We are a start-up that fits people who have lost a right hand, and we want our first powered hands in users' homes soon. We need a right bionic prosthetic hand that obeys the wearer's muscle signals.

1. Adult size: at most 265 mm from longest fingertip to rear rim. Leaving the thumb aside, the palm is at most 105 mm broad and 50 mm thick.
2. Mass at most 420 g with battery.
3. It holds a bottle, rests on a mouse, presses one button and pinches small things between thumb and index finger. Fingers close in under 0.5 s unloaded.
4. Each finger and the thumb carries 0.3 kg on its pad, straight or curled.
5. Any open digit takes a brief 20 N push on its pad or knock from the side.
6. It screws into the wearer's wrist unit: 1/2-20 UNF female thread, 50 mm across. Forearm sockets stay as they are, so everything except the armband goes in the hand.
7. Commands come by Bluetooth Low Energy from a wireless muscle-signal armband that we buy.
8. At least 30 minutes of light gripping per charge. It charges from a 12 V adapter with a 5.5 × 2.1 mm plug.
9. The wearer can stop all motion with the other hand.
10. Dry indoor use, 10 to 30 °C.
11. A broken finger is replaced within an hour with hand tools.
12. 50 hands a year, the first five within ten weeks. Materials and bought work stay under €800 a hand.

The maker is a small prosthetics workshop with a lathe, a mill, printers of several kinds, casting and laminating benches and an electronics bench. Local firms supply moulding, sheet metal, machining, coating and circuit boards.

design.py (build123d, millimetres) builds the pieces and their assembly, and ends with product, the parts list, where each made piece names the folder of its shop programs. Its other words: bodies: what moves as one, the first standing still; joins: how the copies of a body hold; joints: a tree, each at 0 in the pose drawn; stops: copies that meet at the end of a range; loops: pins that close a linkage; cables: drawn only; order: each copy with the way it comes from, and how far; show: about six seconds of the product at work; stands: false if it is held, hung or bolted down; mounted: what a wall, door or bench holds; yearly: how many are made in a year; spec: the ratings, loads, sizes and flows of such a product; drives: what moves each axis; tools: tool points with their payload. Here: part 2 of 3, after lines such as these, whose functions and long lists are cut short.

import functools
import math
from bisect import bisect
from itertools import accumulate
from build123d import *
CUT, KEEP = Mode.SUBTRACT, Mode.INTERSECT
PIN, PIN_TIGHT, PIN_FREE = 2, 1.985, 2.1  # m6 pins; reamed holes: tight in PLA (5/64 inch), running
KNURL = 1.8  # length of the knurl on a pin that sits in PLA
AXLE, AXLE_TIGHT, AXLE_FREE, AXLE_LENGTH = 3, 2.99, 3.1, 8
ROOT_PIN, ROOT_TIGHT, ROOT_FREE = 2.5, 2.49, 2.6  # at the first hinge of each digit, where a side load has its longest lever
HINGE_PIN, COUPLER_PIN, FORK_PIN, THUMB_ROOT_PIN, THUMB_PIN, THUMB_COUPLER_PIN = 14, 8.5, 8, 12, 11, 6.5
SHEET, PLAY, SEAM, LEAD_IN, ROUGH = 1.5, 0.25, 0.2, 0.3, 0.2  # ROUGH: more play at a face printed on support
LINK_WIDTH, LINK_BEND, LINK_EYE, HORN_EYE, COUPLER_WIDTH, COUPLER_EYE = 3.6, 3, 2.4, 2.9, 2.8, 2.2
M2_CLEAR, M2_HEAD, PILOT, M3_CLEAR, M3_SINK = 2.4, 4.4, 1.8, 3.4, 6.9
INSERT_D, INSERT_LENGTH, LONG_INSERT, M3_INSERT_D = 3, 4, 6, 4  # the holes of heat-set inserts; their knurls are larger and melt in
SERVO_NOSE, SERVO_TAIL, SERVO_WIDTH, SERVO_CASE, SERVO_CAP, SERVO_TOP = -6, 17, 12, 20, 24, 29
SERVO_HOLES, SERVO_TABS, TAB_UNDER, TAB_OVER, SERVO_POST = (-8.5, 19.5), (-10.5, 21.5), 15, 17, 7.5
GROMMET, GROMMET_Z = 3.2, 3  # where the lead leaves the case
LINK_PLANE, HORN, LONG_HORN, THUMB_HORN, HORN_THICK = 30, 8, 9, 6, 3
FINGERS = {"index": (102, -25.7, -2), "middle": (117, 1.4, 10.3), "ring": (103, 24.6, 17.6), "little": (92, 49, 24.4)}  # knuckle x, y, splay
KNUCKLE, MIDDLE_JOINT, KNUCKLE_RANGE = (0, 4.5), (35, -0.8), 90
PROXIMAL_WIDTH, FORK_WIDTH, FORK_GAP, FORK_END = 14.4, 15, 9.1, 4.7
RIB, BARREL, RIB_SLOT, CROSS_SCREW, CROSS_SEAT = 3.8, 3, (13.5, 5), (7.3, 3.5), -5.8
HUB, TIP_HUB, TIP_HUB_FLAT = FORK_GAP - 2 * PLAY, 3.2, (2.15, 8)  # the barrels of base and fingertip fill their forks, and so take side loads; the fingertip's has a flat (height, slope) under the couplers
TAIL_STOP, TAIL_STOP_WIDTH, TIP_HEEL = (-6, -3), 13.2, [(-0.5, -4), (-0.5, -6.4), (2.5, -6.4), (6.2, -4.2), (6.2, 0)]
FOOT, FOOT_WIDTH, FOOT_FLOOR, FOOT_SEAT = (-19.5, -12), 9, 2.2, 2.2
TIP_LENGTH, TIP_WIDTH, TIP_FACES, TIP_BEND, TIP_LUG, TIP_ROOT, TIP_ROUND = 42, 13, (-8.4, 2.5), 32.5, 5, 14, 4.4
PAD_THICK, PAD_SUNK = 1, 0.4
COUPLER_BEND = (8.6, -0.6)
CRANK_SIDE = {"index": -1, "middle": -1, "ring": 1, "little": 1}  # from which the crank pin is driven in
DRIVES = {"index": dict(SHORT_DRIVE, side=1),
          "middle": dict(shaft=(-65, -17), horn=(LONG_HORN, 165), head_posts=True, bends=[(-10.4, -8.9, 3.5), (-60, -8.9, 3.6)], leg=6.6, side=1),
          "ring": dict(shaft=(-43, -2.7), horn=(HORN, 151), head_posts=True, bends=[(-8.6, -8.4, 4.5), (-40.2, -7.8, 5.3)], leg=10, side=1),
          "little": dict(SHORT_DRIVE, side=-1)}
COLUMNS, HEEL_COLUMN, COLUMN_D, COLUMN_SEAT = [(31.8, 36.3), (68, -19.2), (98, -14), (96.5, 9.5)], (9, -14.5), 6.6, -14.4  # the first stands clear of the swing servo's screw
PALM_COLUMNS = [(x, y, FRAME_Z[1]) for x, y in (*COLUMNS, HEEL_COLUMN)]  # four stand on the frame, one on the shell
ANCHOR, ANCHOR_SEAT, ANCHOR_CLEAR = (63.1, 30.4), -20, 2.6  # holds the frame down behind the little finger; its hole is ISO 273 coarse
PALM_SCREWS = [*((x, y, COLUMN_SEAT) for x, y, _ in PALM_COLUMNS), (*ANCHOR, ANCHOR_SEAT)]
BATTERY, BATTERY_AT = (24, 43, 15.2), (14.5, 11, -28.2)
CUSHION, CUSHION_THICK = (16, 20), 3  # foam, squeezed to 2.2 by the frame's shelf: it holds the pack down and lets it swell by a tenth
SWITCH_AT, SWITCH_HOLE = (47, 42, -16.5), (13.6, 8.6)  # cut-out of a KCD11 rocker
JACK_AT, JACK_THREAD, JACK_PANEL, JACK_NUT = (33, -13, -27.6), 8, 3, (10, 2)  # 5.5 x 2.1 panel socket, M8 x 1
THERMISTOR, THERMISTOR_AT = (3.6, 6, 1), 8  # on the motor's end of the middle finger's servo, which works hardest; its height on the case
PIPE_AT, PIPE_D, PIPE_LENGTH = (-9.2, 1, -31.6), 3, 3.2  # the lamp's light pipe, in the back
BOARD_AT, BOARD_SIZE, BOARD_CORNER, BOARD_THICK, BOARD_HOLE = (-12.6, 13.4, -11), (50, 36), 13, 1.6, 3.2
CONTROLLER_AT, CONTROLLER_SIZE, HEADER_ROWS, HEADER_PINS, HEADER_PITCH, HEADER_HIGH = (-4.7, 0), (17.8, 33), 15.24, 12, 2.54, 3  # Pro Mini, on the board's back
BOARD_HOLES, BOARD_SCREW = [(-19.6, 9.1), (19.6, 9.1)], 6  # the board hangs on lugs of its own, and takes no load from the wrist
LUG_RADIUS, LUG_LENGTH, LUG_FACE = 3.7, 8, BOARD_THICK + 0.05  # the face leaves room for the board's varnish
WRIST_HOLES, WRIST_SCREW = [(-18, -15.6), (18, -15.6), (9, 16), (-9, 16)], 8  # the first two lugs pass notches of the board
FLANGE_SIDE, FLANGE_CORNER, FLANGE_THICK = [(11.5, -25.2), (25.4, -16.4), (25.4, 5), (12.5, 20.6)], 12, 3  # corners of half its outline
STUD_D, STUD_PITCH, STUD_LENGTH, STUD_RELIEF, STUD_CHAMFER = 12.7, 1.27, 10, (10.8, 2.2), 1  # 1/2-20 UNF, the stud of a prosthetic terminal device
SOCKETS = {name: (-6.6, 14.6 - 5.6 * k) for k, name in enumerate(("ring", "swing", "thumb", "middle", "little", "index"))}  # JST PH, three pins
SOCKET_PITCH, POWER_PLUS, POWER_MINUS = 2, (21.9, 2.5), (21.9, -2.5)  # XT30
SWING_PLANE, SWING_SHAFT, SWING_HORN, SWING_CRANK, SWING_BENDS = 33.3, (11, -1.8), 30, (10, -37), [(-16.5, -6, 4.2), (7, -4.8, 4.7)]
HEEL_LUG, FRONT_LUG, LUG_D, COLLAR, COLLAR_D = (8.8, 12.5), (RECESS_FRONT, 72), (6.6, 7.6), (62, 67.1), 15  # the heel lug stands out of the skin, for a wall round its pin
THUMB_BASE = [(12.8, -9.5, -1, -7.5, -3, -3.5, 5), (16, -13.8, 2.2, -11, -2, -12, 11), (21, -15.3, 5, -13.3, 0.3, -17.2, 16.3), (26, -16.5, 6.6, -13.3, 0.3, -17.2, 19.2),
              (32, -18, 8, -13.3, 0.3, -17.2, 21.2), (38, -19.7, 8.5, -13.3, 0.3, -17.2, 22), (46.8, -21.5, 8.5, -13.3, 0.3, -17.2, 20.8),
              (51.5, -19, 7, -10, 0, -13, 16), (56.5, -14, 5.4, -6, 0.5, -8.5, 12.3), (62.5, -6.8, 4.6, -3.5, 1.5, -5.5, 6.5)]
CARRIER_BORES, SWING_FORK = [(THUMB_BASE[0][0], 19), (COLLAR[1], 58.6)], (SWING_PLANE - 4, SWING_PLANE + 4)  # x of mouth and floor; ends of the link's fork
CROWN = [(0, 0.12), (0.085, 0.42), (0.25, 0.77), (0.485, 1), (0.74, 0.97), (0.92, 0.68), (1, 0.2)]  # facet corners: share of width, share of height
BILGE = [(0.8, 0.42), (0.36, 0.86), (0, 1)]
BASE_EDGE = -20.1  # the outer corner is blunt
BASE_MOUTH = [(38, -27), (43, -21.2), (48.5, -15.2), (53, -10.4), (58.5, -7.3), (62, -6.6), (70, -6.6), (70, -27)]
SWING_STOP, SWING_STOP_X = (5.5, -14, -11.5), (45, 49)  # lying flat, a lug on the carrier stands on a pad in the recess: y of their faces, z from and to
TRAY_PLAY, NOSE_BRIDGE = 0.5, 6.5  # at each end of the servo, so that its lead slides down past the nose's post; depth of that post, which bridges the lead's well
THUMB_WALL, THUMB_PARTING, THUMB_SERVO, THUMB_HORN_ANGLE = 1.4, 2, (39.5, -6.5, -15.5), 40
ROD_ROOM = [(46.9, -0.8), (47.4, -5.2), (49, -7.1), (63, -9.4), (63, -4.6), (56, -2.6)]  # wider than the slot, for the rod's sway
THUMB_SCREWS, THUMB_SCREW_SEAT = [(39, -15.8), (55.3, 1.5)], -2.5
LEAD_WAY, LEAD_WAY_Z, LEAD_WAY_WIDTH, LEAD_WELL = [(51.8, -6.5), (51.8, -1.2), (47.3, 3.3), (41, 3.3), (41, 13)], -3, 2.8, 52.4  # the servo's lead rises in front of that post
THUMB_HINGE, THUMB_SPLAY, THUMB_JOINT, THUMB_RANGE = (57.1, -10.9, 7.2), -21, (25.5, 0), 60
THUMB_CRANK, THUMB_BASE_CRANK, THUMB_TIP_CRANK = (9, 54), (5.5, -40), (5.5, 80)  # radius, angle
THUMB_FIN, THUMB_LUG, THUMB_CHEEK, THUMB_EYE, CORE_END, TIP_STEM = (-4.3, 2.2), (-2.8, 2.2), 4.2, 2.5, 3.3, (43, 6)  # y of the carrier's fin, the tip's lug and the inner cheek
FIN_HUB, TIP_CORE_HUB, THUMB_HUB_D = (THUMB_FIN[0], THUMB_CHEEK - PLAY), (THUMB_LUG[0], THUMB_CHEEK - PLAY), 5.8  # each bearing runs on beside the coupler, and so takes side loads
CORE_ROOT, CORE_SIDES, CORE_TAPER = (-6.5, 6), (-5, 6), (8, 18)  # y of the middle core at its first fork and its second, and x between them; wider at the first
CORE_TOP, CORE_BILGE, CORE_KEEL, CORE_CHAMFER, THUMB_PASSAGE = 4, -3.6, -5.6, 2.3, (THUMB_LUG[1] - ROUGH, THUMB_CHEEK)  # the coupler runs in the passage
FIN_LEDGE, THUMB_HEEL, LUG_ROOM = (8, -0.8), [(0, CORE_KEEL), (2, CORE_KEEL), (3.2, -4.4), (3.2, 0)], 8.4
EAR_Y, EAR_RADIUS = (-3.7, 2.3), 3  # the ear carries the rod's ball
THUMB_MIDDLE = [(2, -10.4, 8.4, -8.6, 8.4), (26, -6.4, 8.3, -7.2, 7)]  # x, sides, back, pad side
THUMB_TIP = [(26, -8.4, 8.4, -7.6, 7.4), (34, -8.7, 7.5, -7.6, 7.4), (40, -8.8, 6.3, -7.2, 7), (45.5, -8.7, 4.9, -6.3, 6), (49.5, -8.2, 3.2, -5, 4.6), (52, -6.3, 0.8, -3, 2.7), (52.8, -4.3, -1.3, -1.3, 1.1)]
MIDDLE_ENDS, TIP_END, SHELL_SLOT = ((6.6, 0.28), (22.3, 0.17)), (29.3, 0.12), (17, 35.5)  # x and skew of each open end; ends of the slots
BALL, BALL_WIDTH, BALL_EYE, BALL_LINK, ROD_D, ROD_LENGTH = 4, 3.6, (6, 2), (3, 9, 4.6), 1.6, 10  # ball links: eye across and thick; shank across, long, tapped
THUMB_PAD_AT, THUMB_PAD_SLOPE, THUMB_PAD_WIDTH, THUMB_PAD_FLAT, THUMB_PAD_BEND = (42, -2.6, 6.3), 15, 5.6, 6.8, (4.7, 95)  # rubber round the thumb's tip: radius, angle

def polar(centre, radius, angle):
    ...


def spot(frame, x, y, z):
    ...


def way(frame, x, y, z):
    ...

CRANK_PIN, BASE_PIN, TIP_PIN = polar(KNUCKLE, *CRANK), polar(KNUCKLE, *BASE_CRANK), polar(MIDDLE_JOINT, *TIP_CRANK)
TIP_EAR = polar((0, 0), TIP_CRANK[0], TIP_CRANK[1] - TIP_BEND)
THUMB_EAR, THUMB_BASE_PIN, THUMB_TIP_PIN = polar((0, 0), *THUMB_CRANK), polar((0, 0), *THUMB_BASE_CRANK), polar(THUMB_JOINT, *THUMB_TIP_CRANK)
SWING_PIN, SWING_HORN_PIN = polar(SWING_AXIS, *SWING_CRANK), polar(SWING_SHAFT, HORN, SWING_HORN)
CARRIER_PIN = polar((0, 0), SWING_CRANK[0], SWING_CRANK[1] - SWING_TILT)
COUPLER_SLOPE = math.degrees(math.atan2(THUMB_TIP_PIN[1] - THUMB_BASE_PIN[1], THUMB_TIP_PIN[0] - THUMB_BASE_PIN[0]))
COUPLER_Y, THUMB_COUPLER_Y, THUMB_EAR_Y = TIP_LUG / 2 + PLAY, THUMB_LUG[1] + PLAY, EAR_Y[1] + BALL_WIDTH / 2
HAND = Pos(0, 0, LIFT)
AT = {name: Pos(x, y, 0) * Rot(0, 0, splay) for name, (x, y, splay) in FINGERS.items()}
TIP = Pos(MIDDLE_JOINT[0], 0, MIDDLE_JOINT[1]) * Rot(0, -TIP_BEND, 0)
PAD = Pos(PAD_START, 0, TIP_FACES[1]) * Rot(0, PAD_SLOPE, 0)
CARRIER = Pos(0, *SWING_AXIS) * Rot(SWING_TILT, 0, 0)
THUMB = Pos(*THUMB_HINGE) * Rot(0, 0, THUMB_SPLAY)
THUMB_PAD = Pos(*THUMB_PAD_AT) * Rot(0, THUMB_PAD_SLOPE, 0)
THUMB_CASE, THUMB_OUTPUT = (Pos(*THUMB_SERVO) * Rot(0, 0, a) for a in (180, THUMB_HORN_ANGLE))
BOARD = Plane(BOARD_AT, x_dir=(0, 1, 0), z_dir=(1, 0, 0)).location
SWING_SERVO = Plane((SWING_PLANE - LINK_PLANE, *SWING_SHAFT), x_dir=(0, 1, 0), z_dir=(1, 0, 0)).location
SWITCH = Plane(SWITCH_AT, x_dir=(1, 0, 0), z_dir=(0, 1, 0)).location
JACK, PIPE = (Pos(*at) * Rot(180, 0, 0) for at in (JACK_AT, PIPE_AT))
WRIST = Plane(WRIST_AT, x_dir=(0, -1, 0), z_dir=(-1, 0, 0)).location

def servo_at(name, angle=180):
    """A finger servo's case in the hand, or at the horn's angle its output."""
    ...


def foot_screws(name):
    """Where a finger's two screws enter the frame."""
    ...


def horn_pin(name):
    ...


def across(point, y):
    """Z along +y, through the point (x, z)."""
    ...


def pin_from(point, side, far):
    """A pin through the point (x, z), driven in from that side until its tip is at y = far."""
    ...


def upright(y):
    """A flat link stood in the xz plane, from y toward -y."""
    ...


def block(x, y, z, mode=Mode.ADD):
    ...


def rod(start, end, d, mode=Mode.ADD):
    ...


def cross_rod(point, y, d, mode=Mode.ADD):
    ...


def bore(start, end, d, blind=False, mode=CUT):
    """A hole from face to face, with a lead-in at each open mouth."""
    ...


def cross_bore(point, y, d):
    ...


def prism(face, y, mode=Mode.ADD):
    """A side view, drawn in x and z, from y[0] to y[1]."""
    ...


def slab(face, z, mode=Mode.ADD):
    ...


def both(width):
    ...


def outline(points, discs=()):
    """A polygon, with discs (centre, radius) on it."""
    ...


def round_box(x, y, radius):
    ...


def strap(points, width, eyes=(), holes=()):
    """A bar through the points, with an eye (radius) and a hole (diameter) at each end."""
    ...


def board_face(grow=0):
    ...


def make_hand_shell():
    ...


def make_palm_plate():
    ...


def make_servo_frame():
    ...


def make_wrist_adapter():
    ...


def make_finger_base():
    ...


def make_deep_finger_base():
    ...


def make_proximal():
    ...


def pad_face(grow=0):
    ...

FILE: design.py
def make_fingertip():
    back, front = TIP_FACES
    with BuildPart() as barrel:
        cross_rod((0, 0), both(HUB), 2 * TIP_HUB)
        with Locations(Rot(0, -TIP_HUB_FLAT[1], 0)):
            block(both(10), both(10), (TIP_HUB_FLAT[0], 10), CUT)
    with BuildPart() as tip:
        block((TIP_ROOT, TIP_LENGTH), both(TIP_WIDTH), TIP_FACES)
        fillet([e for e in tip.edges() if e.center().X > TIP_ROOT + 1], TIP_ROUND)
        root = [Plane.YZ.offset(x) * round_box(both(TIP_WIDTH), (z, front), TIP_ROUND).outer_wire() for x, z in ((1.5, back + 2), (TIP_ROOT, back))]
        add(Solid.make_loft(root, ruled=True))
        with Locations(PAD):
            block((-1, 20), both(20), (0, 10), CUT)
            slab(pad_face(0.1), (-PAD_SUNK, 0), CUT)
        for side in (1, -1):  # shoulders, clear of the fork and the couplers
            for centre, d in (((0, 0), 2 * FORK_END + 0.8), ((6.3, 3), 9.2)):
                cross_rod(centre, sorted((side * TIP_LUG / 2, side * 10)), d, CUT)
        prism(outline([(0, -4.3), (0, 4.2), (4, 3.6), (8, 2.4), (11.5, 2.4), (11.5, -4.3), (2, -5)], [((0, 0), FORK_END - 0.3), (TIP_EAR, 2.9)]), both(TIP_LUG))
        with Locations(Rot(0, TIP_BEND, 0)):
            prism(outline([(0, 0), *TIP_HEEL]), both(TIP_LUG))
            add(barrel.part)
        cross_bore((0, 0), both(HUB), PIN_FREE)
        cross_bore(TIP_EAR, both(TIP_LUG), PIN_TIGHT)
    return tip.part


def flat(face, thickness=SHEET):
    with BuildPart() as part:
        with BuildSketch():
            add(face)
        extrude(amount=thickness)
    return part.part


def make_grip_pad():
    return flat(pad_face(), PAD_THICK)


def make_battery_cushion():
    return flat(round_box(*map(both, CUSHION), 2), CUSHION_THICK)


def make_coupler():
    return flat(strap([BASE_PIN, COUPLER_BEND, TIP_PIN], COUPLER_WIDTH, (COUPLER_EYE,) * 2, (PIN_FREE,) * 2))


def drive_link(pin, bends, horn):
    """A bent bar, widest where it runs furthest from the line of its eyes."""
    points, widths = [Vector(p[:2]) for p in (pin, *bends, horn)], [LINK_WIDTH, *(bend[2] for bend in bends), LINK_WIDTH]
    normals = [Vector(a.Y - b.Y, b.X - a.X).normalized() for a, b in zip(points, points[1:])]
    halves = [(m + n) * (w / 2 / (1 + m.dot(n))) for w, m, n in zip(widths, normals[:1] + normals, normals + normals[-1:])]
    with BuildPart() as link:
        with BuildSketch():
            with BuildLine():
                for side in (1, -1):
                    FilletPolyline(*(p + h * side for p, h in zip(points, halves)), radius=LINK_BEND)
                for k in (0, -1):
                    Line(points[k] + halves[k], points[k] - halves[k])
            make_face()
            for centre, eye, d in ((pin, LINK_EYE, PIN_FREE), (horn, HORN_EYE, AXLE_FREE)):
                with Locations(centre):
                    Circle(eye)
                    Circle(d / 2, mode=CUT)
        extrude(amount=SHEET, dir=(0, 0, 1))
    return link.part


def make_short_link():
    return drive_link(CRANK_PIN, DRIVES["index"]["bends"], horn_pin("index"))


def make_middle_link():
    return drive_link(CRANK_PIN, DRIVES["middle"]["bends"], horn_pin("middle"))


def make_ring_link():
    return drive_link(CRANK_PIN, DRIVES["ring"]["bends"], horn_pin("ring"))


def make_swing_link():
    return drive_link(SWING_PIN, SWING_BENDS, SWING_HORN_PIN)


# ---- Thumb
def base_ring(x, y0, y1, k0, k1, z0, z1):
    top = [(y0 + f * (y1 - y0), THUMB_PARTING + h * (z1 - THUMB_PARTING)) for f, h in CROWN]
    bilge = lambda keel, side: [(keel + f * (side - keel), THUMB_PARTING + h * (z0 - THUMB_PARTING)) for f, h in BILGE]
    return Wire.make_polygon([(x, y, z) for y, z in (*top, *bilge(k1, y1), *bilge(k0, y0)[::-1])])


@functools.cache
def thumb_base(wall=0):
    """The faceted base of the thumb, or with a wall the room in it."""
    rows = [(x + wall * (k == 0), y0 + wall, y1 - wall, k0 + wall / 2, k1 - wall / 2, z0 + wall, z1 - wall) for k, (x, y0, y1, k0, k1, z0, z1) in enumerate(THUMB_BASE[1:-1])]
    with BuildPart(mode=Mode.PRIVATE) as part:
        add(Solid.make_loft([base_ring(*row) for row in (rows if wall else THUMB_BASE)], ruled=True))
        slab(outline([(x - 0.7 * wall, y + 0.7 * wall) for x, y in BASE_MOUTH]), (-30, 30), CUT)
        block((0, 70), (-30, BASE_EDGE + wall), (-30, 30), CUT)
    return part.solid()


def wall_bosses(z, d):
    """A boss for each of the thumb's screws, run into the nearer wall."""
    for x, y in THUMB_SCREWS:
        slab(round_box((x - d / 2, x + d / 2), sorted((y - math.copysign(d / 2, y), y + math.copysign(12, y))), d / 2 - 0.1), z)


def make_thumb_carrier():
    with BuildPart() as fittings:
        with Locations(THUMB_CASE):
            block((-20, SERVO_NOSE - TRAY_PLAY), both(40), (-2, THUMB_PARTING - THUMB_SERVO[2]))  # the nose is solid: it carries the fin
            block((SERVO_TAIL + TRAY_PLAY, SERVO_TABS[1] + 2), both(SERVO_WIDTH - 2), (-2, TAB_UNDER))
        wall_bosses((-15, THUMB_PARTING), 6.2)
        block(SWING_FORK, (0, 10), (-14, THUMB_PARTING))
        add(thumb_base(), mode=KEEP)
    with BuildPart() as carrier:
        add(thumb_base())
        block((0, 70), both(60), (THUMB_PARTING, 30), CUT)
        add(thumb_base(THUMB_WALL), mode=CUT)
        add(fittings.part)
        rod((THUMB_BASE[0][0], 0, 0), (17.6, 0, 0), 5.8)
        rod((COLLAR[0], 0, 0), (COLLAR[1], 0, 0), COLLAR_D)
        chamfer(carrier.edges().group_by(Axis.X)[-1], 1.2)
        rod((SWING_FORK[0], *CARRIER_PIN), (SWING_FORK[1], *CARRIER_PIN), 5.2)  # fork for the swing link
        block(SWING_STOP_X, (0, SWING_STOP[0]), SWING_STOP[1:])
        with Locations(THUMB):
            block((0, 10), (THUMB_LUG[1], CORE_ROOT[1] + 0.4), (CORE_BILGE - 0.9, 0), CUT)  # the collar is eased for the inner cheek
            nose = [polar(THUMB_BASE_PIN, THUMB_EYE - 0.1, -40), (FIN_LEDGE[0] - 0.8, THUMB_BASE_PIN[1]), FIN_LEDGE, (0, FIN_LEDGE[1])]
            prism(outline([(-5.2, 0.6), (-5.2, -6), (-8, -6), (-8, -16), (-3.5, -16), *nose, polar((0, 0), CORE_END - 0.1, 130)], [((0, 0), CORE_END), (THUMB_BASE_PIN, THUMB_EYE)]), THUMB_FIN)
            cross_rod((0, 0), FIN_HUB, THUMB_HUB_D)
            cross_bore((0, 0), FIN_HUB, ROOT_FREE)
            cross_bore(THUMB_BASE_PIN, THUMB_FIN, PIN_TIGHT)
        with Locations(THUMB_CASE):
            block((SERVO_NOSE - TRAY_PLAY, SERVO_TAIL + TRAY_PLAY), both(SERVO_WIDTH + 2 * PLAY), (-PLAY, 30), CUT)
            slab(round_box((SERVO_TABS[0] - PLAY, SERVO_TABS[1] + TRAY_PLAY), both(SERVO_WIDTH + 2 * PLAY), 2), (TAB_UNDER, 30), CUT)
            for x in SERVO_HOLES:
                rod((x, 0, TAB_UNDER - 5.5), (x, 0, TAB_UNDER), PILOT, CUT)
            well, post, under = THUMB_SERVO[0] - LEAD_WELL, SERVO_TABS[0] - PLAY, TAB_UNDER - NOSE_BRIDGE
            prism(outline([(SERVO_NOSE, 0.8), (SERVO_NOSE - 2.5, 1.4), (well, 5.2), (well, TAB_UNDER), (post, TAB_UNDER), (post, under), (SERVO_NOSE, under)]),
                  both(GROMMET + 0.4), CUT)  # well for the lead, under the nose's post
        slab(strap(LEAD_WAY, LEAD_WAY_WIDTH), (LEAD_WAY_Z - 1.8, THUMB_PARTING), CUT)
        slab(outline([*LEAD_WAY[:-1], (LEAD_WAY[-1][0], LEAD_WAY[0][1])]), (THUMB_SERVO[2] + TAB_UNDER, THUMB_PARTING), CUT)
        block((SWING_PLANE - SHEET / 2 - PLAY, SWING_PLANE + SHEET / 2 + PLAY), (3.2, 15), (-15, 5), CUT)
        bore((SWING_FORK[1], *CARRIER_PIN), (SWING_FORK[0] - 2, *CARRIER_PIN), PIN_TIGHT, blind=True)
        rod((SWING_FORK[1], *CARRIER_PIN), (COLLAR[0], *CARRIER_PIN), M2_CLEAR, CUT)
        for mouth, floor in CARRIER_BORES:
            bore((mouth, 0, 0), (floor, 0, 0), AXLE_FREE, blind=True)
        for x, y in THUMB_SCREWS:
            rod((x, y, -20), (x, y, THUMB_PARTING), M2_CLEAR, CUT)
            rod((x, y, -20), (x, y, THUMB_SCREW_SEAT), M2_HEAD + 0.1, CUT)
    return carrier.part


def make_thumb_base_shell():
    with BuildPart() as bosses:
        wall_bosses((THUMB_PARTING, 25), 5.4)
        add(thumb_base(), mode=KEEP)
    with BuildPart() as shell:
        add(thumb_base())
        block((0, 70), both(60), (-30, THUMB_PARTING), CUT)
        add(thumb_base(THUMB_WALL), mode=CUT)
        add(bosses.part)
        rod((0, 0, 0), (17.6 + SEAM, 0, 0), 5.8 + 2 * SEAM, CUT)
        block((COLLAR[0] - SEAM, 70), both(30), both(30), CUT)
        with Locations(THUMB):
            block((-4, 12), (CORE_ROOT[0] - 0.35, CORE_ROOT[1] + 0.35), (-10, CORE_END + 0.4), CUT)
            block((-8, 12), (THUMB_FIN[0] - 0.3, THUMB_FIN[1] + 0.3), (-10, CORE_END + 0.4), CUT)
            ear = polar((0, 0), THUMB_CRANK[0], THUMB_CRANK[1] + THUMB_RANGE)
            prism(outline([(-4, 0), (12, 0), (12, 15), (ear[0], 15), ear, polar(ear, EAR_RADIUS, 200)], [(ear, EAR_RADIUS + 0.6)]), (EAR_Y[0] - 1, THUMB_EAR_Y + BALL_WIDTH / 2 + 2.4), CUT)  # room for the ear, its ball and all its side play
            slab(outline([(-14.6, 5.6), (-7, 3.4), (-7, 5.2), (-14.3, 7.3)]), (5.5, 15), CUT)
        slab(outline(ROD_ROOM), (THUMB_PARTING, 25), CUT)
        with Locations(THUMB_CASE):
            block((SERVO_NOSE - PLAY, SERVO_TAIL + PLAY), both(SERVO_WIDTH + 2 * PLAY), (0, SERVO_CASE + PLAY), CUT)
            for x in SERVO_HOLES:
                rod((x, 0, 0), (x, 0, TAB_OVER + 2.2), 4.8, CUT)
        for x, y in THUMB_SCREWS:
            rod((x, y, THUMB_PARTING), (x, y, THUMB_PARTING + 5.5), PILOT, CUT)
    return shell.part


def core_body(grow=0):
    """The thumb's middle core from end to end, or so much larger the bore of its shell."""
    rows = zip((-5, *CORE_TAPER, 30), (CORE_ROOT, CORE_ROOT, CORE_SIDES, CORE_SIDES))
    top, bilge, keel = CORE_TOP + grow, CORE_BILGE - grow / 2, CORE_KEEL - grow
    return Solid.make_loft([Wire.make_polygon([(x, y0 - grow, top), (x, y0 - grow, bilge), (x, y0 + CORE_CHAMFER - grow / 2, keel), (x, y1 - CORE_CHAMFER + grow / 2, keel),
                                               (x, y1 + grow, bilge), (x, y1 + grow, top)]) for x, (y0, y1) in rows], ruled=True)


@functools.cache
def lug_rooms():
    """Room in the thumb's middle for the fin and for the tip's lug, short of the two stops, and the slanted passage of its coupler."""
    fin, lug = ((y[0] - PLAY - ROUGH, THUMB_CHEEK) for y in (THUMB_FIN, THUMB_LUG))
    with BuildPart(mode=Mode.PRIVATE) as rooms:
        cross_rod((0, 0), fin, 2 * LUG_ROOM)
        block(both(20), both(20), (FIN_LEDGE[1], 10), CUT)
        cross_rod((0, 0), fin, 2 * CORE_END + 0.6)
        cross_rod(THUMB_JOINT, lug, 2 * LUG_ROOM)
        block((15, 40), both(20), (-10, CORE_BILGE), CUT)
        prism(strap([polar(THUMB_BASE_PIN, -6, COUPLER_SLOPE), polar(THUMB_TIP_PIN, 3, COUPLER_SLOPE)], 5.4), THUMB_PASSAGE)
    return rooms.part


def make_thumb_middle_core():
    end = THUMB_JOINT[0]
    with BuildPart() as core:
        prism(outline([(0, CORE_END), (0, -CORE_END), (3, CORE_BILGE), (CORE_TAPER[0], CORE_KEEL), (end, CORE_KEEL), (end, CORE_END), (end - 4, CORE_TOP), (3, CORE_TOP)],
                      [((0, 0), CORE_END), (THUMB_JOINT, CORE_END)]), both(20))
        add(core_body(), mode=KEEP)
        prism(outline([(0.4, 2), (6.8, 2), (6.8, CORE_TOP), polar(THUMB_EAR, EAR_RADIUS - 0.1, -20), polar(THUMB_EAR, EAR_RADIUS - 0.1, 150)], [(THUMB_EAR, EAR_RADIUS)]), EAR_Y)
        add(lug_rooms(), mode=CUT)
        for x, z in (((0, 9.5), (CORE_KEEL, CORE_KEEL + 1.4)), ((14, end), (CORE_TOP - 0.8, CORE_TOP))):  # blunt ends of the passage
            block(x, THUMB_PASSAGE, z, CUT)
        block((-5, 1.6), (THUMB_FIN[0] - PLAY - ROUGH, THUMB_CHEEK), (0, CORE_TOP), CUT)  # and of the bridge over the fin
        cross_bore((0, 0), CORE_ROOT, ROOT_TIGHT)
        cross_bore(THUMB_JOINT, CORE_SIDES, PIN_TIGHT)
        cross_rod(THUMB_EAR, EAR_Y, INSERT_D, CUT)
    return core.part


def make_thumb_tip_core():
    end, half = THUMB_JOINT[0], TIP_STEM[1] / 2
    with BuildPart() as core:
        prism(outline([(end, -half), (TIP_STEM[0] - 0.6, -half), (TIP_STEM[0], 0.6 - half), (TIP_STEM[0], half - 0.6), (TIP_STEM[0] - 0.6, half), (end + 3.2, half),
                       polar(THUMB_TIP_PIN, THUMB_EYE - 0.1, -10), polar(THUMB_TIP_PIN, THUMB_EYE - 0.1, 170), polar(THUMB_JOINT, CORE_END - 0.1, 150)],
                      [(THUMB_JOINT, CORE_END), (THUMB_TIP_PIN, THUMB_EYE)]), THUMB_LUG)
        with Locations((end, 0, 0)):
            prism(outline([(0, 0), *THUMB_HEEL]), THUMB_LUG)
        cross_rod(THUMB_JOINT, TIP_CORE_HUB, THUMB_HUB_D)
        cross_bore(THUMB_JOINT, TIP_CORE_HUB, PIN_FREE)
        cross_bore(THUMB_TIP_PIN, THUMB_LUG, PIN_TIGHT)
    return core.part


def faceted(rows):
    """A shell of twelve facets through rows along x."""
    corners = [(math.copysign(abs(c) ** 0.85, c), math.copysign(abs(s) ** 0.85, s)) for c, s in (polar((0, 0), 1 / math.cos(math.radians(15)), 15 + 30 * k) for k in range(12))]
    return Solid.make_loft([Wire.make_polygon([(x, (y0 + y1) / 2 + c * (y1 - y0) / 2, (z0 + z1) / 2 + s * (z1 - z0) / 2) for c, s in corners]) for x, y0, y1, z0, z1 in rows], ruled=True)


def open_end(x, skew, facing):
    """Cuts a shell's end askew, and eases its pad side for the curl."""
    split(bisect_by=Plane((x, 0, 0), z_dir=(facing, -facing * skew, 0)), keep=Keep.BOTTOM)
    split(bisect_by=Plane((x, 0, 2), z_dir=(facing, -facing * skew, 0.3)), keep=Keep.BOTTOM)


def make_thumb_middle_shell():
    with BuildPart() as shell:
        add(faceted(THUMB_MIDDLE))
        open_end(*MIDDLE_ENDS[0], -1)
        open_end(*MIDDLE_ENDS[1], 1)
        add(core_body(SEAM / 2), mode=CUT)
        add(lug_rooms(), mode=CUT)
        block((SHELL_SLOT[0], 30), THUMB_PASSAGE, (0, 10), CUT)
        block((0, THUMB_EAR[0] + EAR_RADIUS + 0.5), (EAR_Y[0] - SEAM, CORE_ROOT[1] + SEAM / 2), (0, 10), CUT)  # room for the ear
    return shell.part


def thumb_pad_side(thick, grow=0):
    """The thumb's pad seen from the side: a flat, then a bend round the tip."""
    radius, angle = THUMB_PAD_BEND
    centre, last = (THUMB_PAD_FLAT, -radius), 90 - angle - math.degrees(grow / radius)
    with BuildSketch(mode=Mode.PRIVATE) as side:
        with BuildLine():
            for r in (radius, radius + thick):
                Line((-grow, r - radius), (THUMB_PAD_FLAT, r - radius))
                CenterArc(centre, r, last, 90 - last)
            Line((-grow, 0), (-grow, thick))
            Line(polar(centre, radius, last), polar(centre, radius + thick, last))
        make_face()
    return side.face()


def make_thumb_pad():
    with BuildPart() as pad:
        prism(thumb_pad_side(PAD_THICK), both(THUMB_PAD_WIDTH))
    return pad.part


def make_thumb_tip_shell():
    with BuildPart() as shell:
        add(faceted(THUMB_TIP))
        open_end(*TIP_END, -1)
        with Locations(THUMB_PAD):  # seat of the pad
            prism(thumb_pad_side(4, 0.1), both(THUMB_PAD_WIDTH + SEAM), CUT)
        block((0, TIP_STEM[0]), (THUMB_LUG[0] - 0.1, THUMB_LUG[1] + 0.1), both(TIP_STEM[1] + SEAM), CUT)
        cross_rod(THUMB_JOINT, (CORE_SIDES[0] - 0.3, CORE_SIDES[1] + 0.3), 2 * CORE_END + 0.8, CUT)
        block((0, SHELL_SLOT[1]), (THUMB_COUPLER_Y, THUMB_COUPLER_Y + SHEET), (4.2, 10), CUT)
    return shell.part


# The thumb's rod: a threaded rod between two ball links, each ball screwed to its arm
ROD_HORN = spot(THUMB_OUTPUT, THUMB_HORN, 0, SERVO_TOP + BALL_WIDTH / 2)
ROD_EAR = spot(THUMB, THUMB_EAR[0], THUMB_EAR_Y, THUMB_EAR[1])
BALLS = [Plane(ROD_HORN, z_dir=(0, 0, 1)).location, Plane(ROD_EAR, z_dir=way(THUMB, 0, 1, 0)).location]
BALL_LINKS = [Plane(ball.position, x_dir=line, z_dir=line.cross(way(ball, 0, 0, 1)).cross(line)).location for ball, line in zip(BALLS, (ROD_EAR - ROD_HORN, ROD_HORN - ROD_EAR))]
THUMB_ROD = Plane((ROD_HORN + ROD_EAR) / 2, z_dir=ROD_EAR - ROD_HORN).location * Pos(0, 0, ROD_LENGTH / 2)


def make_thumb_coupler():
    return flat(strap([THUMB_BASE_PIN, THUMB_TIP_PIN], COUPLER_WIDTH, (COUPLER_EYE,) * 2, (PIN_FREE,) * 2))


def make_control_board():
    with BuildPart() as board:
        with BuildSketch():
            add(board_face())
            with Locations(*BOARD_HOLES):
                Circle(BOARD_HOLE / 2, mode=CUT)
        extrude(amount=BOARD_THICK)
    return board.part


# ---- Bought parts
def make_servo_case():
    with BuildPart() as case:
        slab(round_box((SERVO_NOSE, SERVO_TAIL), both(SERVO_WIDTH), 1), (0, SERVO_CASE))
        slab(round_box(SERVO_TABS, both(SERVO_WIDTH), 2), (TAB_UNDER, TAB_OVER))
        rod((0, 0, SERVO_CASE), (0, 0, SERVO_CAP), SERVO_WIDTH - 0.4)
        rod((6, 0, SERVO_CASE), (6, 0, SERVO_CAP), 5.5)
        rod((0, 0, SERVO_CASE), (0, 0, SERVO_CAP), 4.9, CUT)
        block((SERVO_NOSE - 0.3, SERVO_NOSE), both(GROMMET), (GROMMET_Z - 1.4, GROMMET_Z + 1.4))
        for x in SERVO_HOLES:
            rod((x, 0, TAB_UNDER), (x, 0, TAB_OVER), 2.3, CUT)
    return case.part


def make_servo_horn(reach):
    with BuildPart() as output:
        rod((0, 0, SERVO_CASE + 0.05), (0, 0, SERVO_CAP + 1), 4.8)
        rod((0, 0, SERVO_CAP + 0.5), (0, 0, SERVO_TOP), 6.4)
        slab(outline([(0, -3.1), (reach, -2.1), (reach, 2.1), (0, 3.1)], [((reach, 0), 2.2)]), (SERVO_TOP - HORN_THICK, SERVO_TOP))
        rod((reach, 0, SERVO_CAP), (reach, 0, SERVO_TOP), 2, CUT)
        rod((0, 0, SERVO_TOP - 0.6), (0, 0, SERVO_TOP), 4.2, CUT)
    return output.part

def make_ball():
    with BuildPart() as ball:
        Sphere(BALL / 2)
        rod((0, 0, -BALL_WIDTH / 2), (0, 0, BALL_WIDTH / 2), 3)
        block(both(BALL + 1), both(BALL + 1), both(BALL_WIDTH), KEEP)
        Hole(1.01)
    return ball.part


def make_ball_link():
    (across_eye, thick), (d, length, tapped) = BALL_EYE, BALL_LINK
    with BuildPart() as link:
        slab(outline([(0, -1.4), (length / 2, -1.2), (length / 2, 1.2), (0, 1.4)], [((0, 0), across_eye / 2)]), both(thick))
        rod((length - tapped - 0.3, 0, 0), (length, 0, 0), d)
        rod((length - tapped, 0, 0), (length, 0, 0), ROD_D, CUT)
        Sphere(BALL / 2 + 0.02, mode=CUT)
    return link.part


def make_thumb_rod():
    with BuildPart() as stud:
        rod((0, 0, -ROD_LENGTH), (0, 0, 0), ROD_D)
        chamfer(stud.edges().group_by(Axis.Z)[0], ROD_D / 8)
    return stud.part


def make_light_pipe():
    with BuildPart() as pipe:
        rod((0, 0, 0), (0, 0, 0.8), PIPE_D + 0.8)
        fillet(pipe.edges().group_by(Axis.Z)[-1], 0.5)
        rod((0, 0, -PIPE_LENGTH), (0, 0, 0), PIPE_D)
    return pipe.part


def make_dowel(d, length):
    with BuildPart() as pin:
        rod((0, 0, 0), (0, 0, length), d)
        chamfer(pin.edges().filter_by(GeomType.CIRCLE), d / 10)
    return pin.part


def make_knurled_pin(d, length, middle=False):
    """The knurl is at the top, which goes in last, or in the middle."""
    with BuildPart() as pin:
        add(make_dowel(d, length))
        with BuildSketch(Plane.XY.offset(length / 2 + KNURL if middle else length)):  # its crests stand 0.04 proud and bite into the PLA; drawn at the pin's size
            with PolarLocations(d / 2, 12):
                RegularPolygon(0.1, 4)
        extrude(amount=-KNURL * (2 if middle else 1), mode=CUT)
    return pin.part


def make_screw(d, length, head, high, shoulder=0):
    """Origin where it bears on the work."""
    with BuildPart() as screw:
        rod((0, 0, shoulder), (0, 0, shoulder + high), head)
        chamfer(screw.edges().group_by(Axis.Z)[-1], high / 5)
        rod((0, 0, -length), (0, 0, 0), d)
        chamfer(screw.edges().group_by(Axis.Z)[0], d / 8)
        if shoulder:
            rod((0, 0, 0), (0, 0, shoulder), AXLE)
        with BuildSketch(Plane.XY.offset(shoulder + high)):
            RegularPolygon(0.75, 6, major_radius=False)
        extrude(amount=-high * 0.55, mode=CUT)
    return screw.part


def make_wrist_screw():
    """Origin in the face of its countersunk head."""
    with BuildPart() as screw:
        with BuildSketch(Plane.XZ):
            Polygon((0, 0), (3.35, 0), (1.5, -1.85), (1.5, 0.3 - WRIST_SCREW), (1.2, -WRIST_SCREW), (0, -WRIST_SCREW), align=None)
        revolve(axis=Axis.Z)
        with BuildSketch():
            RegularPolygon(1, 6, major_radius=False)
        extrude(amount=-1.3, mode=CUT)
    return screw.part


def make_insert(d, length):
    with BuildPart() as insert:
        rod((0, 0, -length), (0, 0, 0), d)
        rod((0, 0, -length), (0, 0, 0), d - 1, CUT)
    return insert.part


def make_controller():
    with BuildPart() as module:
        with BuildSketch():
            with Locations((0, -HEADER_PITCH / 2)), GridLocations(HEADER_ROWS, 0, 2, 1):
                Rectangle(HEADER_PITCH, HEADER_PINS * HEADER_PITCH)
        extrude(amount=HEADER_HIGH)
        block(*map(both, CONTROLLER_SIZE), (HEADER_HIGH, HEADER_HIGH + 0.8))
        block(both(7), both(7), (HEADER_HIGH + 0.8, HEADER_HIGH + 1.8))
    return module.part


def make_battery():
    with BuildPart() as pack:
        block(both(BATTERY[0]), both(BATTERY[1]), (0, BATTERY[2]))
        fillet(pack.edges(), 2.5)
    return pack.part


def make_thermistor():
    with BuildPart() as sensor:
        slab(round_box(*map(both, THERMISTOR[:2]), 1), (0, THERMISTOR[2]))
    return sensor.part


def make_switch():
    with BuildPart() as switch:
        block(both(15), both(10.4), (0, 1.5))
        prism(outline([(-5, 1.5), (5, 1.5), (5, 4), (0, 2.6), (-5, 2.2)]), both(6.4))
        block(both(SWITCH_HOLE[0] - 0.1), both(SWITCH_HOLE[1] - 0.1), (-9, 0))
        for side in (1, -1):
            x = side * (SWITCH_HOLE[0] / 2 - 0.1)
            prism(outline([(x, -1.65), (x + side * 0.5, -1.65), (x, -6)]), both(4))  # snap wings
            block((side * 2.5 - 0.3, side * 2.5 + 0.3), both(3.6), (-13, -9))
    return switch.part


def make_jack():
    with BuildPart() as jack:
        rod((0, 0, 0), (0, 0, 2), 10)
        rod((0, 0, -8), (0, 0, 0), JACK_THREAD)
        rod((0, 0, -13), (0, 0, -8), 6.5)
        rod((0, 0, -7), (0, 0, 2), 5.7, CUT)
        rod((0, 0, -7), (0, 0, 0.5), 2)
    return jack.part


def make_jack_nut():
    with BuildPart() as nut:
        with BuildSketch():
            RegularPolygon(JACK_NUT[0] / 2, 6, major_radius=False)
            Circle(JACK_THREAD / 2, mode=CUT)
        extrude(amount=-JACK_NUT[1])
    return nut.part


def tab_screws(servo, from_below=False):
    return [servo * (Pos(x, 0, TAB_UNDER) * Rot(180, 0, 0) if from_below else Pos(x, 0, TAB_OVER)) for x in SERVO_HOLES]


FLIP = Rot(180, 0, 0)
ALONG = Rot(0, 90, 0)
EACH = [HAND * AT[name] for name in FINGERS]
BASE, DIGIT = HAND * CARRIER, HAND * CARRIER * THUMB
CASES = [*(HAND * servo_at(name) for name in FINGERS), HAND * SWING_SERVO]
HORNS = [*(HAND * servo_at(name, DRIVES[name]["horn"][1]) for name in FINGERS), HAND * SWING_SERVO * Rot(0, 0, SWING_HORN)]
REACHES = [*(DRIVES[name]["horn"][0] for name in FINGERS), HORN]
TAB_SCREWS = [*(s for name in FINGERS for s in tab_screws(HAND * servo_at(name), DRIVES[name]["head_posts"])), *tab_screws(CASES[4]), *tab_screws(BASE * THUMB_CASE)]
SENSOR = servo_at("middle") * Pos(SERVO_TAIL, 0, THERMISTOR_AT) * ALONG * Rot(0, 0, 90)
FEET = [f * Pos(x, 0, z) for f, name in zip(EACH, FINGERS) for x, z in foot_screws(name)]
INSERTS = [*FEET, HAND * Pos(*ANCHOR, COLUMN_SEAT) * FLIP, *(HAND * Pos(*at) * FLIP for at in PALM_COLUMNS)]

if __name__ == "__main__":
    finger_base, proximal, fingertip, pad, coupler, short_link = make_finger_base(), make_proximal(), make_fingertip(), make_grip_pad(), make_coupler(), make_short_link()
    deep_finger_base = make_deep_finger_base()
    case, horn, ball, ball_link = make_servo_case(), make_servo_horn(HORN), make_ball(), make_ball_link()
    insert, wrist_insert = make_insert(INSERT_D, INSERT_LENGTH), make_insert(M3_INSERT_D, LONG_INSERT)
    hinge_pin, fork_pin, thumb_pin, thumb_coupler_pin = (make_knurled_pin(PIN, n) for n in (HINGE_PIN, FORK_PIN, THUMB_PIN, THUMB_COUPLER_PIN))
    knuckle_pin, thumb_root_pin = (make_knurled_pin(ROOT_PIN, n) for n in (HINGE_PIN, THUMB_ROOT_PIN))
    coupler_pin, swing_pin = make_knurled_pin(PIN, COUPLER_PIN, middle=True), make_knurled_pin(AXLE, AXLE_LENGTH)
    link_screw, tab_screw, ball_screw, wrist_screw = make_screw(2, 3, 4.5, 1.3, shoulder=2), make_screw(2.2, 6.5, 4.2, 1.8), make_screw(2, 8, 4, 1), make_wrist_screw()
    foot_screw, palm_screw = (make_screw(2, n, 3.8, 2) for n in (6, 10))
    board_screw = make_screw(3, BOARD_SCREW, 5.5, 3)
    cross_screw, shell_screw = (make_screw(2.2, n, 4.2, 1.8) for n in (13, 9.5))
    assembly = Compound(children=[
        HAND * make_hand_shell(),  # Hand shell-1
        HAND * make_palm_plate(),  # Palm plate-1
        HAND * make_servo_frame(),  # Servo frame-1
        HAND * WRIST * make_wrist_adapter(),  # Wrist adapter-1
        HAND * BOARD * make_control_board(),  # Control board-1
        HAND * BOARD * Pos(*CONTROLLER_AT) * FLIP * make_controller(),  # Controller-1
        HAND * Pos(*BATTERY_AT) * make_battery(),  # Battery-1
        HAND * Pos(*BATTERY_AT) * Pos(0, 2, BATTERY[2]) * make_battery_cushion(),  # Battery cushion-1
        HAND * SENSOR * make_thermistor(),  # Thermistor-1
        HAND * SWITCH * make_switch(),  # Power switch-1
        HAND * JACK * make_jack(),  # Charge socket-1
        HAND * JACK * Pos(0, 0, -JACK_PANEL) * make_jack_nut(),  # Socket nut-1
        HAND * PIPE * make_light_pipe(),  # Light pipe-1
        *[EACH[k] * finger_base for k in (1, 2)],  # Finger base
        *[EACH[k] * deep_finger_base for k in (0, 3)],  # Deep finger base
        *[f * proximal for f in EACH],  # Proximal segment
        *[f * TIP * fingertip for f in EACH],  # Fingertip
        *[f * TIP * PAD * Pos(0, 0, -PAD_SUNK) * pad for f in EACH],  # Grip pad
        *[f * upright(y) * coupler for f in EACH for y in (-COUPLER_Y, COUPLER_Y + SHEET)],  # Coupler
        *[EACH[k] * upright(SHEET / 2) * short_link for k in (0, 3)],  # Short link
        EACH[1] * upright(SHEET / 2) * make_middle_link(),  # Middle link-1
        EACH[2] * upright(SHEET / 2) * make_ring_link(),  # Ring link-1
        HAND * Plane.YZ.offset(SWING_PLANE - SHEET / 2).location * make_swing_link(),  # Swing link-1
        BASE * make_thumb_carrier(),  # Thumb carrier-1
        BASE * make_thumb_base_shell(),  # Thumb base shell-1
        BASE * THUMB_ROD * make_thumb_rod(),  # Thumb rod-1
        *[BASE * place * ball_link for place in BALL_LINKS],  # Ball link
        *[BASE * place * ball for place in BALLS],  # Link ball
        DIGIT * make_thumb_middle_core(),  # Thumb middle core-1
        DIGIT * make_thumb_middle_shell(),  # Thumb middle shell-1
        DIGIT * make_thumb_tip_core(),  # Thumb tip core-1
        DIGIT * make_thumb_tip_shell(),  # Thumb tip shell-1
        DIGIT * THUMB_PAD * make_thumb_pad(),  # Thumb pad-1
        DIGIT * upright(THUMB_COUPLER_Y + SHEET) * make_thumb_coupler(),  # Thumb coupler-1
        *[place * case for place in (*CASES, BASE * THUMB_CASE)],  # Servo case
        *[place * horn for place, reach in zip(HORNS, REACHES) if reach == HORN],  # Servo horn
        HORNS[1] * make_servo_horn(LONG_HORN),  # Long servo horn-1
        BASE * THUMB_OUTPUT * make_servo_horn(THUMB_HORN),  # Thumb servo horn-1
        *[f * pin_from(KNUCKLE, 1, -HINGE_PIN / 2) * knuckle_pin for f in EACH],  # Knuckle pin
        *[f * pin_from(p, side, -side * HINGE_PIN / 2) * hinge_pin for f, name in zip(EACH, FINGERS) for p, side in ((MIDDLE_JOINT, 1), (CRANK_PIN, CRANK_SIDE[name]))],  # Hinge pin
        *[f * across(p, -COUPLER_PIN / 2) * coupler_pin for f in EACH for p in (BASE_PIN, TIP_PIN)],  # Coupler pin
        BASE * Pos(SWING_PLANE - FORK_PIN / 2, *CARRIER_PIN) * ALONG * fork_pin,  # Fork pin-1
        DIGIT * pin_from((0, 0), -1, (sum(CORE_ROOT) + THUMB_ROOT_PIN) / 2) * thumb_root_pin,  # Thumb root pin-1
        DIGIT * pin_from(THUMB_JOINT, -1, CORE_SIDES[1]) * thumb_pin,  # Thumb pin-1
        *[DIGIT * pin_from(p, -1, THUMB_COUPLER_Y + SHEET) * thumb_coupler_pin for p in (THUMB_BASE_PIN, THUMB_TIP_PIN)],  # Thumb coupler pin
        *[BASE * Pos(x - side * AXLE_LENGTH, 0, 0) * Rot(0, 90 * side, 0) * swing_pin for x, side in ((HEEL_LUG[0], -1), (FRONT_LUG[1] - LEAD_IN, 1))],  # Swing pin
        *[place * Pos(reach, 0, SERVO_TOP) * link_screw for place, reach in zip(HORNS, REACHES)],  # Link screw
        *[BASE * place * Pos(0, 0, BALL_WIDTH / 2) * ball_screw for place in BALLS],  # Ball link screw
        *[place * tab_screw for place in TAB_SCREWS],  # Servo screw
        *[f * across(CROSS_SCREW, CROSS_SEAT) * FLIP * cross_screw for f in EACH],  # Cross screw
        *[place * Pos(0, 0, FOOT_SEAT) * foot_screw for place in FEET],  # Finger screw
        *[BASE * Pos(x, y, THUMB_SCREW_SEAT) * FLIP * shell_screw for x, y in THUMB_SCREWS],  # Thumb screw
        *[HAND * Pos(*at) * FLIP * palm_screw for at in PALM_SCREWS],  # Palm screw
        *[HAND * WRIST * Pos(x, y, FLANGE_THICK - 0.1) * wrist_screw for x, y in WRIST_HOLES],  # Wrist screw
        *[HAND * BOARD * Pos(x, y, 0) * FLIP * board_screw for x, y in BOARD_HOLES],  # Board screw
        *[place * insert for place in INSERTS],  # Insert
        DIGIT * across(THUMB_EAR, EAR_Y[1]) * make_insert(INSERT_D, LONG_INSERT),  # Ear insert-1
        *[HAND * place * wrist_insert for place in (*(WRIST * Pos(*at) for at in WRIST_HOLES), *(BOARD * Pos(*at, LUG_FACE) * FLIP for at in BOARD_HOLES))],  # Wrist insert
    ])


def copies(piece, *numbers):
    return [f"{piece}-{n}" for n in numbers]


def finger(name):
    """The names of one finger's copies."""
    n = list(FINGERS).index(name) + 1
    return dict(base=("Deep finger base-1", "Finger base-1", "Finger base-2", "Deep finger base-2")[n - 1],
                proximal=f"Proximal segment-{n}", tip=f"Fingertip-{n}", pad=f"Grip pad-{n}", couplers=copies("Coupler", 2 * n - 1, 2 * n),
                link=("Short link-1", "Middle link-1", "Ring link-1", "Short link-2")[n - 1], case=f"Servo case-{n}", horn=("Servo horn-1", "Long servo horn-1", "Servo horn-2", "Servo horn-3")[n - 1],
                pins=[f"Knuckle pin-{n}", *copies("Hinge pin", 2 * n - 1, 2 * n)], coupler_pins=copies("Coupler pin", 2 * n - 1, 2 * n), cross_screw=f"Cross screw-{n}",
                foot_screws=copies("Finger screw", 2 * n - 1, 2 * n), link_screw=f"Link screw-{n}", tab_screws=copies("Servo screw", 2 * n - 1, 2 * n), frame=HAND * AT[name])


def hinge(name, on, moves, frame, point, travel=None, axis=(0, -1, 0)):
    return {"name": name, "type": "hinge", "on": on, "moves": moves, "at": spot(frame, point[0], 0, point[1]), "axis": way(frame, *axis), **({"range": travel} if travel else {})}


def pinned(first, second, frame, point):
    return {"between": [first, second], "at": spot(frame, point[0], 0, point[1]), "axis": way(frame, 0, -1, 0)}


def put(names, frame=HAND, direction=(0, 0, 1), travel=30):
    return {"put": [names] if isinstance(names, str) else list(names), "from": way(frame, *direction), "travel": travel}


def drive(name, place, travel=12):
    """A screw or insert goes in along its own axis."""
    return put(name, place, (0, 0, 1), travel)


def build_finger(name):
    f = finger(name)
    at = f["frame"]
    return {"group": name, "steps": [
        {"put": [f["base"]]}, put(f["proximal"], at, (1, 0, 0), 35), put(f["pins"][0], at, (0, 1, 0), 16),
        put(f["couplers"], at, (1, 0, 0.03), 45), put(f["coupler_pins"][0], at, (0, 1, 0), 14), put(f["tip"], at, (1, 0, -0.1), 15), put(f["pins"][1], at, (0, 1, 0), 16),
        put(f["coupler_pins"][1], at, (0, 1, 0), 14), put(f["cross_screw"], at, (0, -1, 0), 16), put(f["pad"], at * TIP * PAD, (0, 0, 1), 5)]}


def mount_servo(name):
    f, k = finger(name), list(FINGERS).index(name)
    return [put([f["case"], f["horn"]], direction=(0, 0, 1 if name == "ring" else -1), travel=25), *(drive(s, TAB_SCREWS[2 * k + i]) for i, s in enumerate(f["tab_screws"]))]


def mount_finger(name):
    f, k = finger(name), list(FINGERS).index(name)
    at = f["frame"]
    ways = {"middle": {"path": [(0, 0, -1), way(at, -85, 0, 0)]},
            "ring": {"turn": {"at": spot(at, -8.6, 0, -8.5), "axis": way(at, 0, 1, 0), "angle": 8}, "path": [way(at, -26, 0, 0), (0, 0, 25)]}}
    link = {"put": [f["link"]], **ways[name]} if name in ways else put(f["link"], at, (0, 0, -1), 25)
    return [put("@" + name), drive(f["foot_screws"], at), link, put(f["pins"][2], at, (0, CRANK_SIDE[name], 0), 16), drive(f["link_screw"], HORNS[k])]


def lead(d, finish, corners, in_thumb=0):
    """A wire through corners in the hand, bent to over three diameters. So many of the first corners move with the thumb's base."""
    points = [spot(HAND, *corner) for corner in corners]
    bodies = ["thumb base" if k < in_thumb else "hand" for k in range(len(points))]
    ways = [(b - a).normalized() for a, b in zip(points, points[1:])]
    through = [[bodies[0], points[0], ways[0]]]
    for body, p, u, v in zip(bodies[1:], points[1:], ways, ways[1:]):
        back = 3.2 * d * math.tan(math.radians(u.get_angle(v)) / 2)
        through += [[body, p - u * back, u], [body, p + v * back, v]]
    return {"d": d, "finish": finish, "through": [*through, [bodies[-1], points[-1], ways[-1]]]}


def plug(place, out):
    """The last two corners of a lead that ends in a socket of the board."""
    return [spot(BOARD, *place, z) for z in (out, BOARD_THICK)]


def servo_lead(name, corners, out, in_thumb=0):
    """Signal, plus and minus side by side, fanning out to the pins of their socket."""
    points = [Vector(corner) for corner in (*corners, *plug(SOCKETS[name], out))]
    ways = [(b - a).normalized() for a, b in zip(points, points[1:])]
    side = way(BOARD, 1, 0, 0)
    offsets = [side * SOCKET_PITCH]
    for u, v in zip(ways[-2::-1], ways[:0:-1]):
        mitre = side - v * (side.dot(u) / (1 + u.dot(v)))
        side -= (u + v) * (side.dot(u) / (1 + u.dot(v)))
        offsets.insert(0, mitre * SERVO_WIRE)
    offsets.insert(0, side * SERVO_WIRE)
    return [lead(SERVO_WIRE, f"{colour} plastic", [p + o * k for p, o in zip(points, offsets)], in_thumb) for k, colour in ((-1, "orange"), (0, "red"), (1, "brown"))]


def lead_exit(servo, out):
    """The first two corners of a servo's lead."""
    return [spot(servo, x, 0, GROMMET_Z) for x in (SERVO_NOSE, SERVO_NOSE - out)]


def pair(d, corners, place, pitch, out, colours=("red", "black")):
    """Two wires, one over the other, that end on the pins of a socket which stands along the board's y."""
    return [lead(d, f"{colour} plastic", [Vector(p) + Vector(0, 0, side * pitch / 2) for p in (*corners, *plug(place, out))]) for side, colour in zip((1, -1), colours)]


def servo_drive(joint, by, least, mean):
    """Peak: the servo's stall, at the least ratio of the linkage's stroke. Rated: half of that. Speed: unloaded, at the mean ratio."""
    peak = STALL_TORQUE * least
    return {"joint": joint, "by": by, "rated": round(peak / 2, 3), "peak": round(peak, 3), "speed": round(60 / SERVO_SECONDS / mean, -1)}


SERVO_WIRE, POWER_WIRE, THIN_WIRE = 0.8, 1.6, 1
LANE = 25.6  # y of the finger leads, which rise through the frame's notch and pass between pack and swing servo
PACK_VOLTS, RAIL = 7.4, 6
STALL_TORQUE, SERVO_SECONDS, STALL_AMPS = 0.55, 0.13, 1.2  # on the rail: N m, seconds a 60 degrees, A
# Servo to joint, least and mean. The least falls late in the stroke, where the curled finger is short: pose by pose, 0.3 kg on a pad asks at most
# 30 % of stall of the index and little fingers' servos, 36 % of the middle's and the ring's, and 26 % of the thumb's
RATIOS = {"index": (1.28, 1.59), "middle": (1.1, 1.33), "ring": (1.11, 1.48), "little": (1.28, 1.59), "swing": (1.15, 1.39), "thumb": (1.4, 1.65)}

# Swing frame: its x and z are the hand's y and z
SWING = HAND * Pos(SWING_PLANE, 0, 0) * Rot(0, 0, 90)
PLA = {"material": "PLA", "finish": "white plastic"}
STEEL = {"material": "stainless steel 304", "finish": "stainless steel"}
HARD_STEEL = {"material": "stainless steel 420", "finish": "stainless steel"}  # pivots: hardened, so that they don't gall in the links; fitted with PTFE grease
SERVO = f"high-torque coreless micro servo 23 x 12 x 24, steel gears, aluminium case, one hole a tab at 28, 180 degrees, 4.8-{RAIL} V, {STALL_TORQUE} N m, {STALL_AMPS} A, 60 degrees in {SERVO_SECONDS} s, with its set of aluminium horns"
BALL_JOINT = f"model ball link M{ROD_D}, nylon, with a stainless ball {BALL} bored 2"
PRINTED = ["Hand shell", "Palm plate", "Servo frame", "Finger base", "Deep finger base", "Proximal segment", "Fingertip", "Thumb carrier", "Thumb base shell",
           "Thumb middle core", "Thumb middle shell", "Thumb tip core", "Thumb tip shell"]
STEEL_PIECES = ["Coupler", "Short link", "Middle link", "Ring link", "Swing link", "Thumb coupler"]
F = {name: finger(name) for name in FINGERS}

product = {
    "name": "Bionic prosthetic hand",
    "yearly": 50,
    "pieces": {
        **{name: {"folder": name.lower().replace(" ", "_"), **PLA} for name in PRINTED},
        **{name: {"folder": name.lower().replace(" ", "_"), **STEEL} for name in STEEL_PIECES},
        "Wrist adapter": {"folder": "wrist_adapter", "material": "aluminium 6061-T6", "finish": "aluminium",
                          "threads": [{"male": True, "d": STUD_D, "pitch": STUD_PITCH, "from": [0, 0, FLANGE_THICK + STUD_RELIEF[1]], "to": [0, 0, FLANGE_THICK + STUD_LENGTH]}]},
        **{name: {"folder": name.lower().replace(" ", "_"), "material": "rubber NBR", "finish": "#fafafa plastic"} for name in ("Grip pad", "Thumb pad")},
        "Battery cushion": {"folder": "battery_cushion", "material": "foam", "finish": "black plastic"},
        "Control board": {"folder": "control_board", "material": "FR4", "finish": "green plastic"},
        "Servo case": {"bought": SERVO, "finish": "black paint", "material": "aluminium 6061-T6", "grams": 19},
        **{name: {"bought": SERVO, "finish": "aluminium", "material": "aluminium 6061-T6", "grams": 1,
                  "threads": [{"male": False, "d": 2, "pitch": 0.4, "from": [reach, 0, SERVO_TOP], "to": [reach, 0, SERVO_TOP - HORN_THICK]}]}
           for name, reach in (("Servo horn", HORN), ("Long servo horn", LONG_HORN), ("Thumb servo horn", THUMB_HORN))},
        "Ball link": {"bought": BALL_JOINT, "finish": "white plastic", "material": "PA6", "grams": 0.1,
                      "threads": [{"male": False, "d": ROD_D, "pitch": 0.35, "from": [BALL_LINK[1], 0, 0], "to": [BALL_LINK[1] - BALL_LINK[2], 0, 0]}]},
        "Link ball": {"bought": BALL_JOINT, **HARD_STEEL, "grams": 0.2},
        "Thumb rod": {"bought": f"ROD M{ROD_D}x{ROD_LENGTH}", **STEEL},
        "Controller": {"bought": "controller module Pro Mini 3.3 V 8 MHz, on surface-mount headers", "finish": "blue plastic", "material": "FR4", "grams": 2},
        "Thermistor": {"bought": "film thermistor NTC 10k, with leads", "finish": "#c08a30 plastic", "grams": 0.2},
        "Light pipe": {"bought": f"panel light pipe {PIPE_D} x {PIPE_LENGTH}", "finish": "clear", "material": "PC", "grams": 0.1},
        "Battery": {"bought": "lithium-polymer battery pack 2S 7.4 V 550 mAh 10 A, with balancing protection board, XT30 plug and thermistor lead", "finish": "#3a6fc0 plastic", "grams": 34},
        "Power switch": {"bought": "mini rocker switch KCD11, 6 A, snap-in", "finish": "black plastic", "material": "PA6", "grams": 2},
        "Charge socket": {"bought": "JACK 5.5x2.1"},
        "Socket nut": {"bought": "panel nut M8 x 1, 10 across flats, 2 thick", "finish": "nickel", "material": "brass C360", "grams": 0.6,
                       "threads": [{"male": False, "d": JACK_THREAD, "pitch": 1, "from": [0, 0, 0], "to": [0, 0, -JACK_NUT[1]]}]},
        "Coupler pin": {"bought": f"hardened stainless dowel pin {PIN} m6 x {COUPLER_PIN}, knurled in the middle", **HARD_STEEL, "grams": 0.21},
        **{name: {"bought": f"hardened stainless dowel pin {d} m6 x {length}, one end knurled", **HARD_STEEL, "grams": round(d * d * length * 0.0062, 2)}
           for name, d, length in (("Knuckle pin", ROOT_PIN, HINGE_PIN), ("Hinge pin", PIN, HINGE_PIN), ("Fork pin", PIN, FORK_PIN), ("Thumb root pin", ROOT_PIN, THUMB_ROOT_PIN),
                                   ("Thumb pin", PIN, THUMB_PIN), ("Thumb coupler pin", PIN, THUMB_COUPLER_PIN), ("Swing pin", AXLE, AXLE_LENGTH))},
        "Link screw": {"bought": "hardened stainless low-head shoulder screw M2 x 3, shoulder 3 x 2, with locking patch", **HARD_STEEL, "grams": 0.33,
                       "threads": [{"male": True, "d": 2, "pitch": 0.4, "from": [0, 0, 0], "to": [0, 0, -3]}]},
        "Servo screw": {"bought": "TAPPING 2.2x6.5", **STEEL},
        "Cross screw": {"bought": "TAPPING 2.2x13", **STEEL},
        "Thumb screw": {"bought": "TAPPING 2.2x9.5", **STEEL},
        "Finger screw": {"bought": "ISO4762 M2x6", **STEEL},
        "Palm screw": {"bought": "ISO4762 M2x10", **STEEL},
        "Ball link screw": {"bought": "stainless low-head screw M2 x 8, head 4 x 1, with locking patch", **STEEL, "grams": 0.3,
                            "threads": [{"male": True, "d": 2, "pitch": 0.4, "from": [0, 0, 0], "to": [0, 0, -8]}]},
        "Wrist screw": {"bought": f"ISO10642 M3x{WRIST_SCREW}", **STEEL},
        "Board screw": {"bought": f"ISO4762 M3x{BOARD_SCREW}", **STEEL},
        "Insert": {"bought": f"INSERT M2x{INSERT_LENGTH}"},
        "Ear insert": {"bought": f"INSERT M2x{LONG_INSERT}"},
        "Wrist insert": {"bought": f"INSERT M3x{LONG_INSERT}"}},
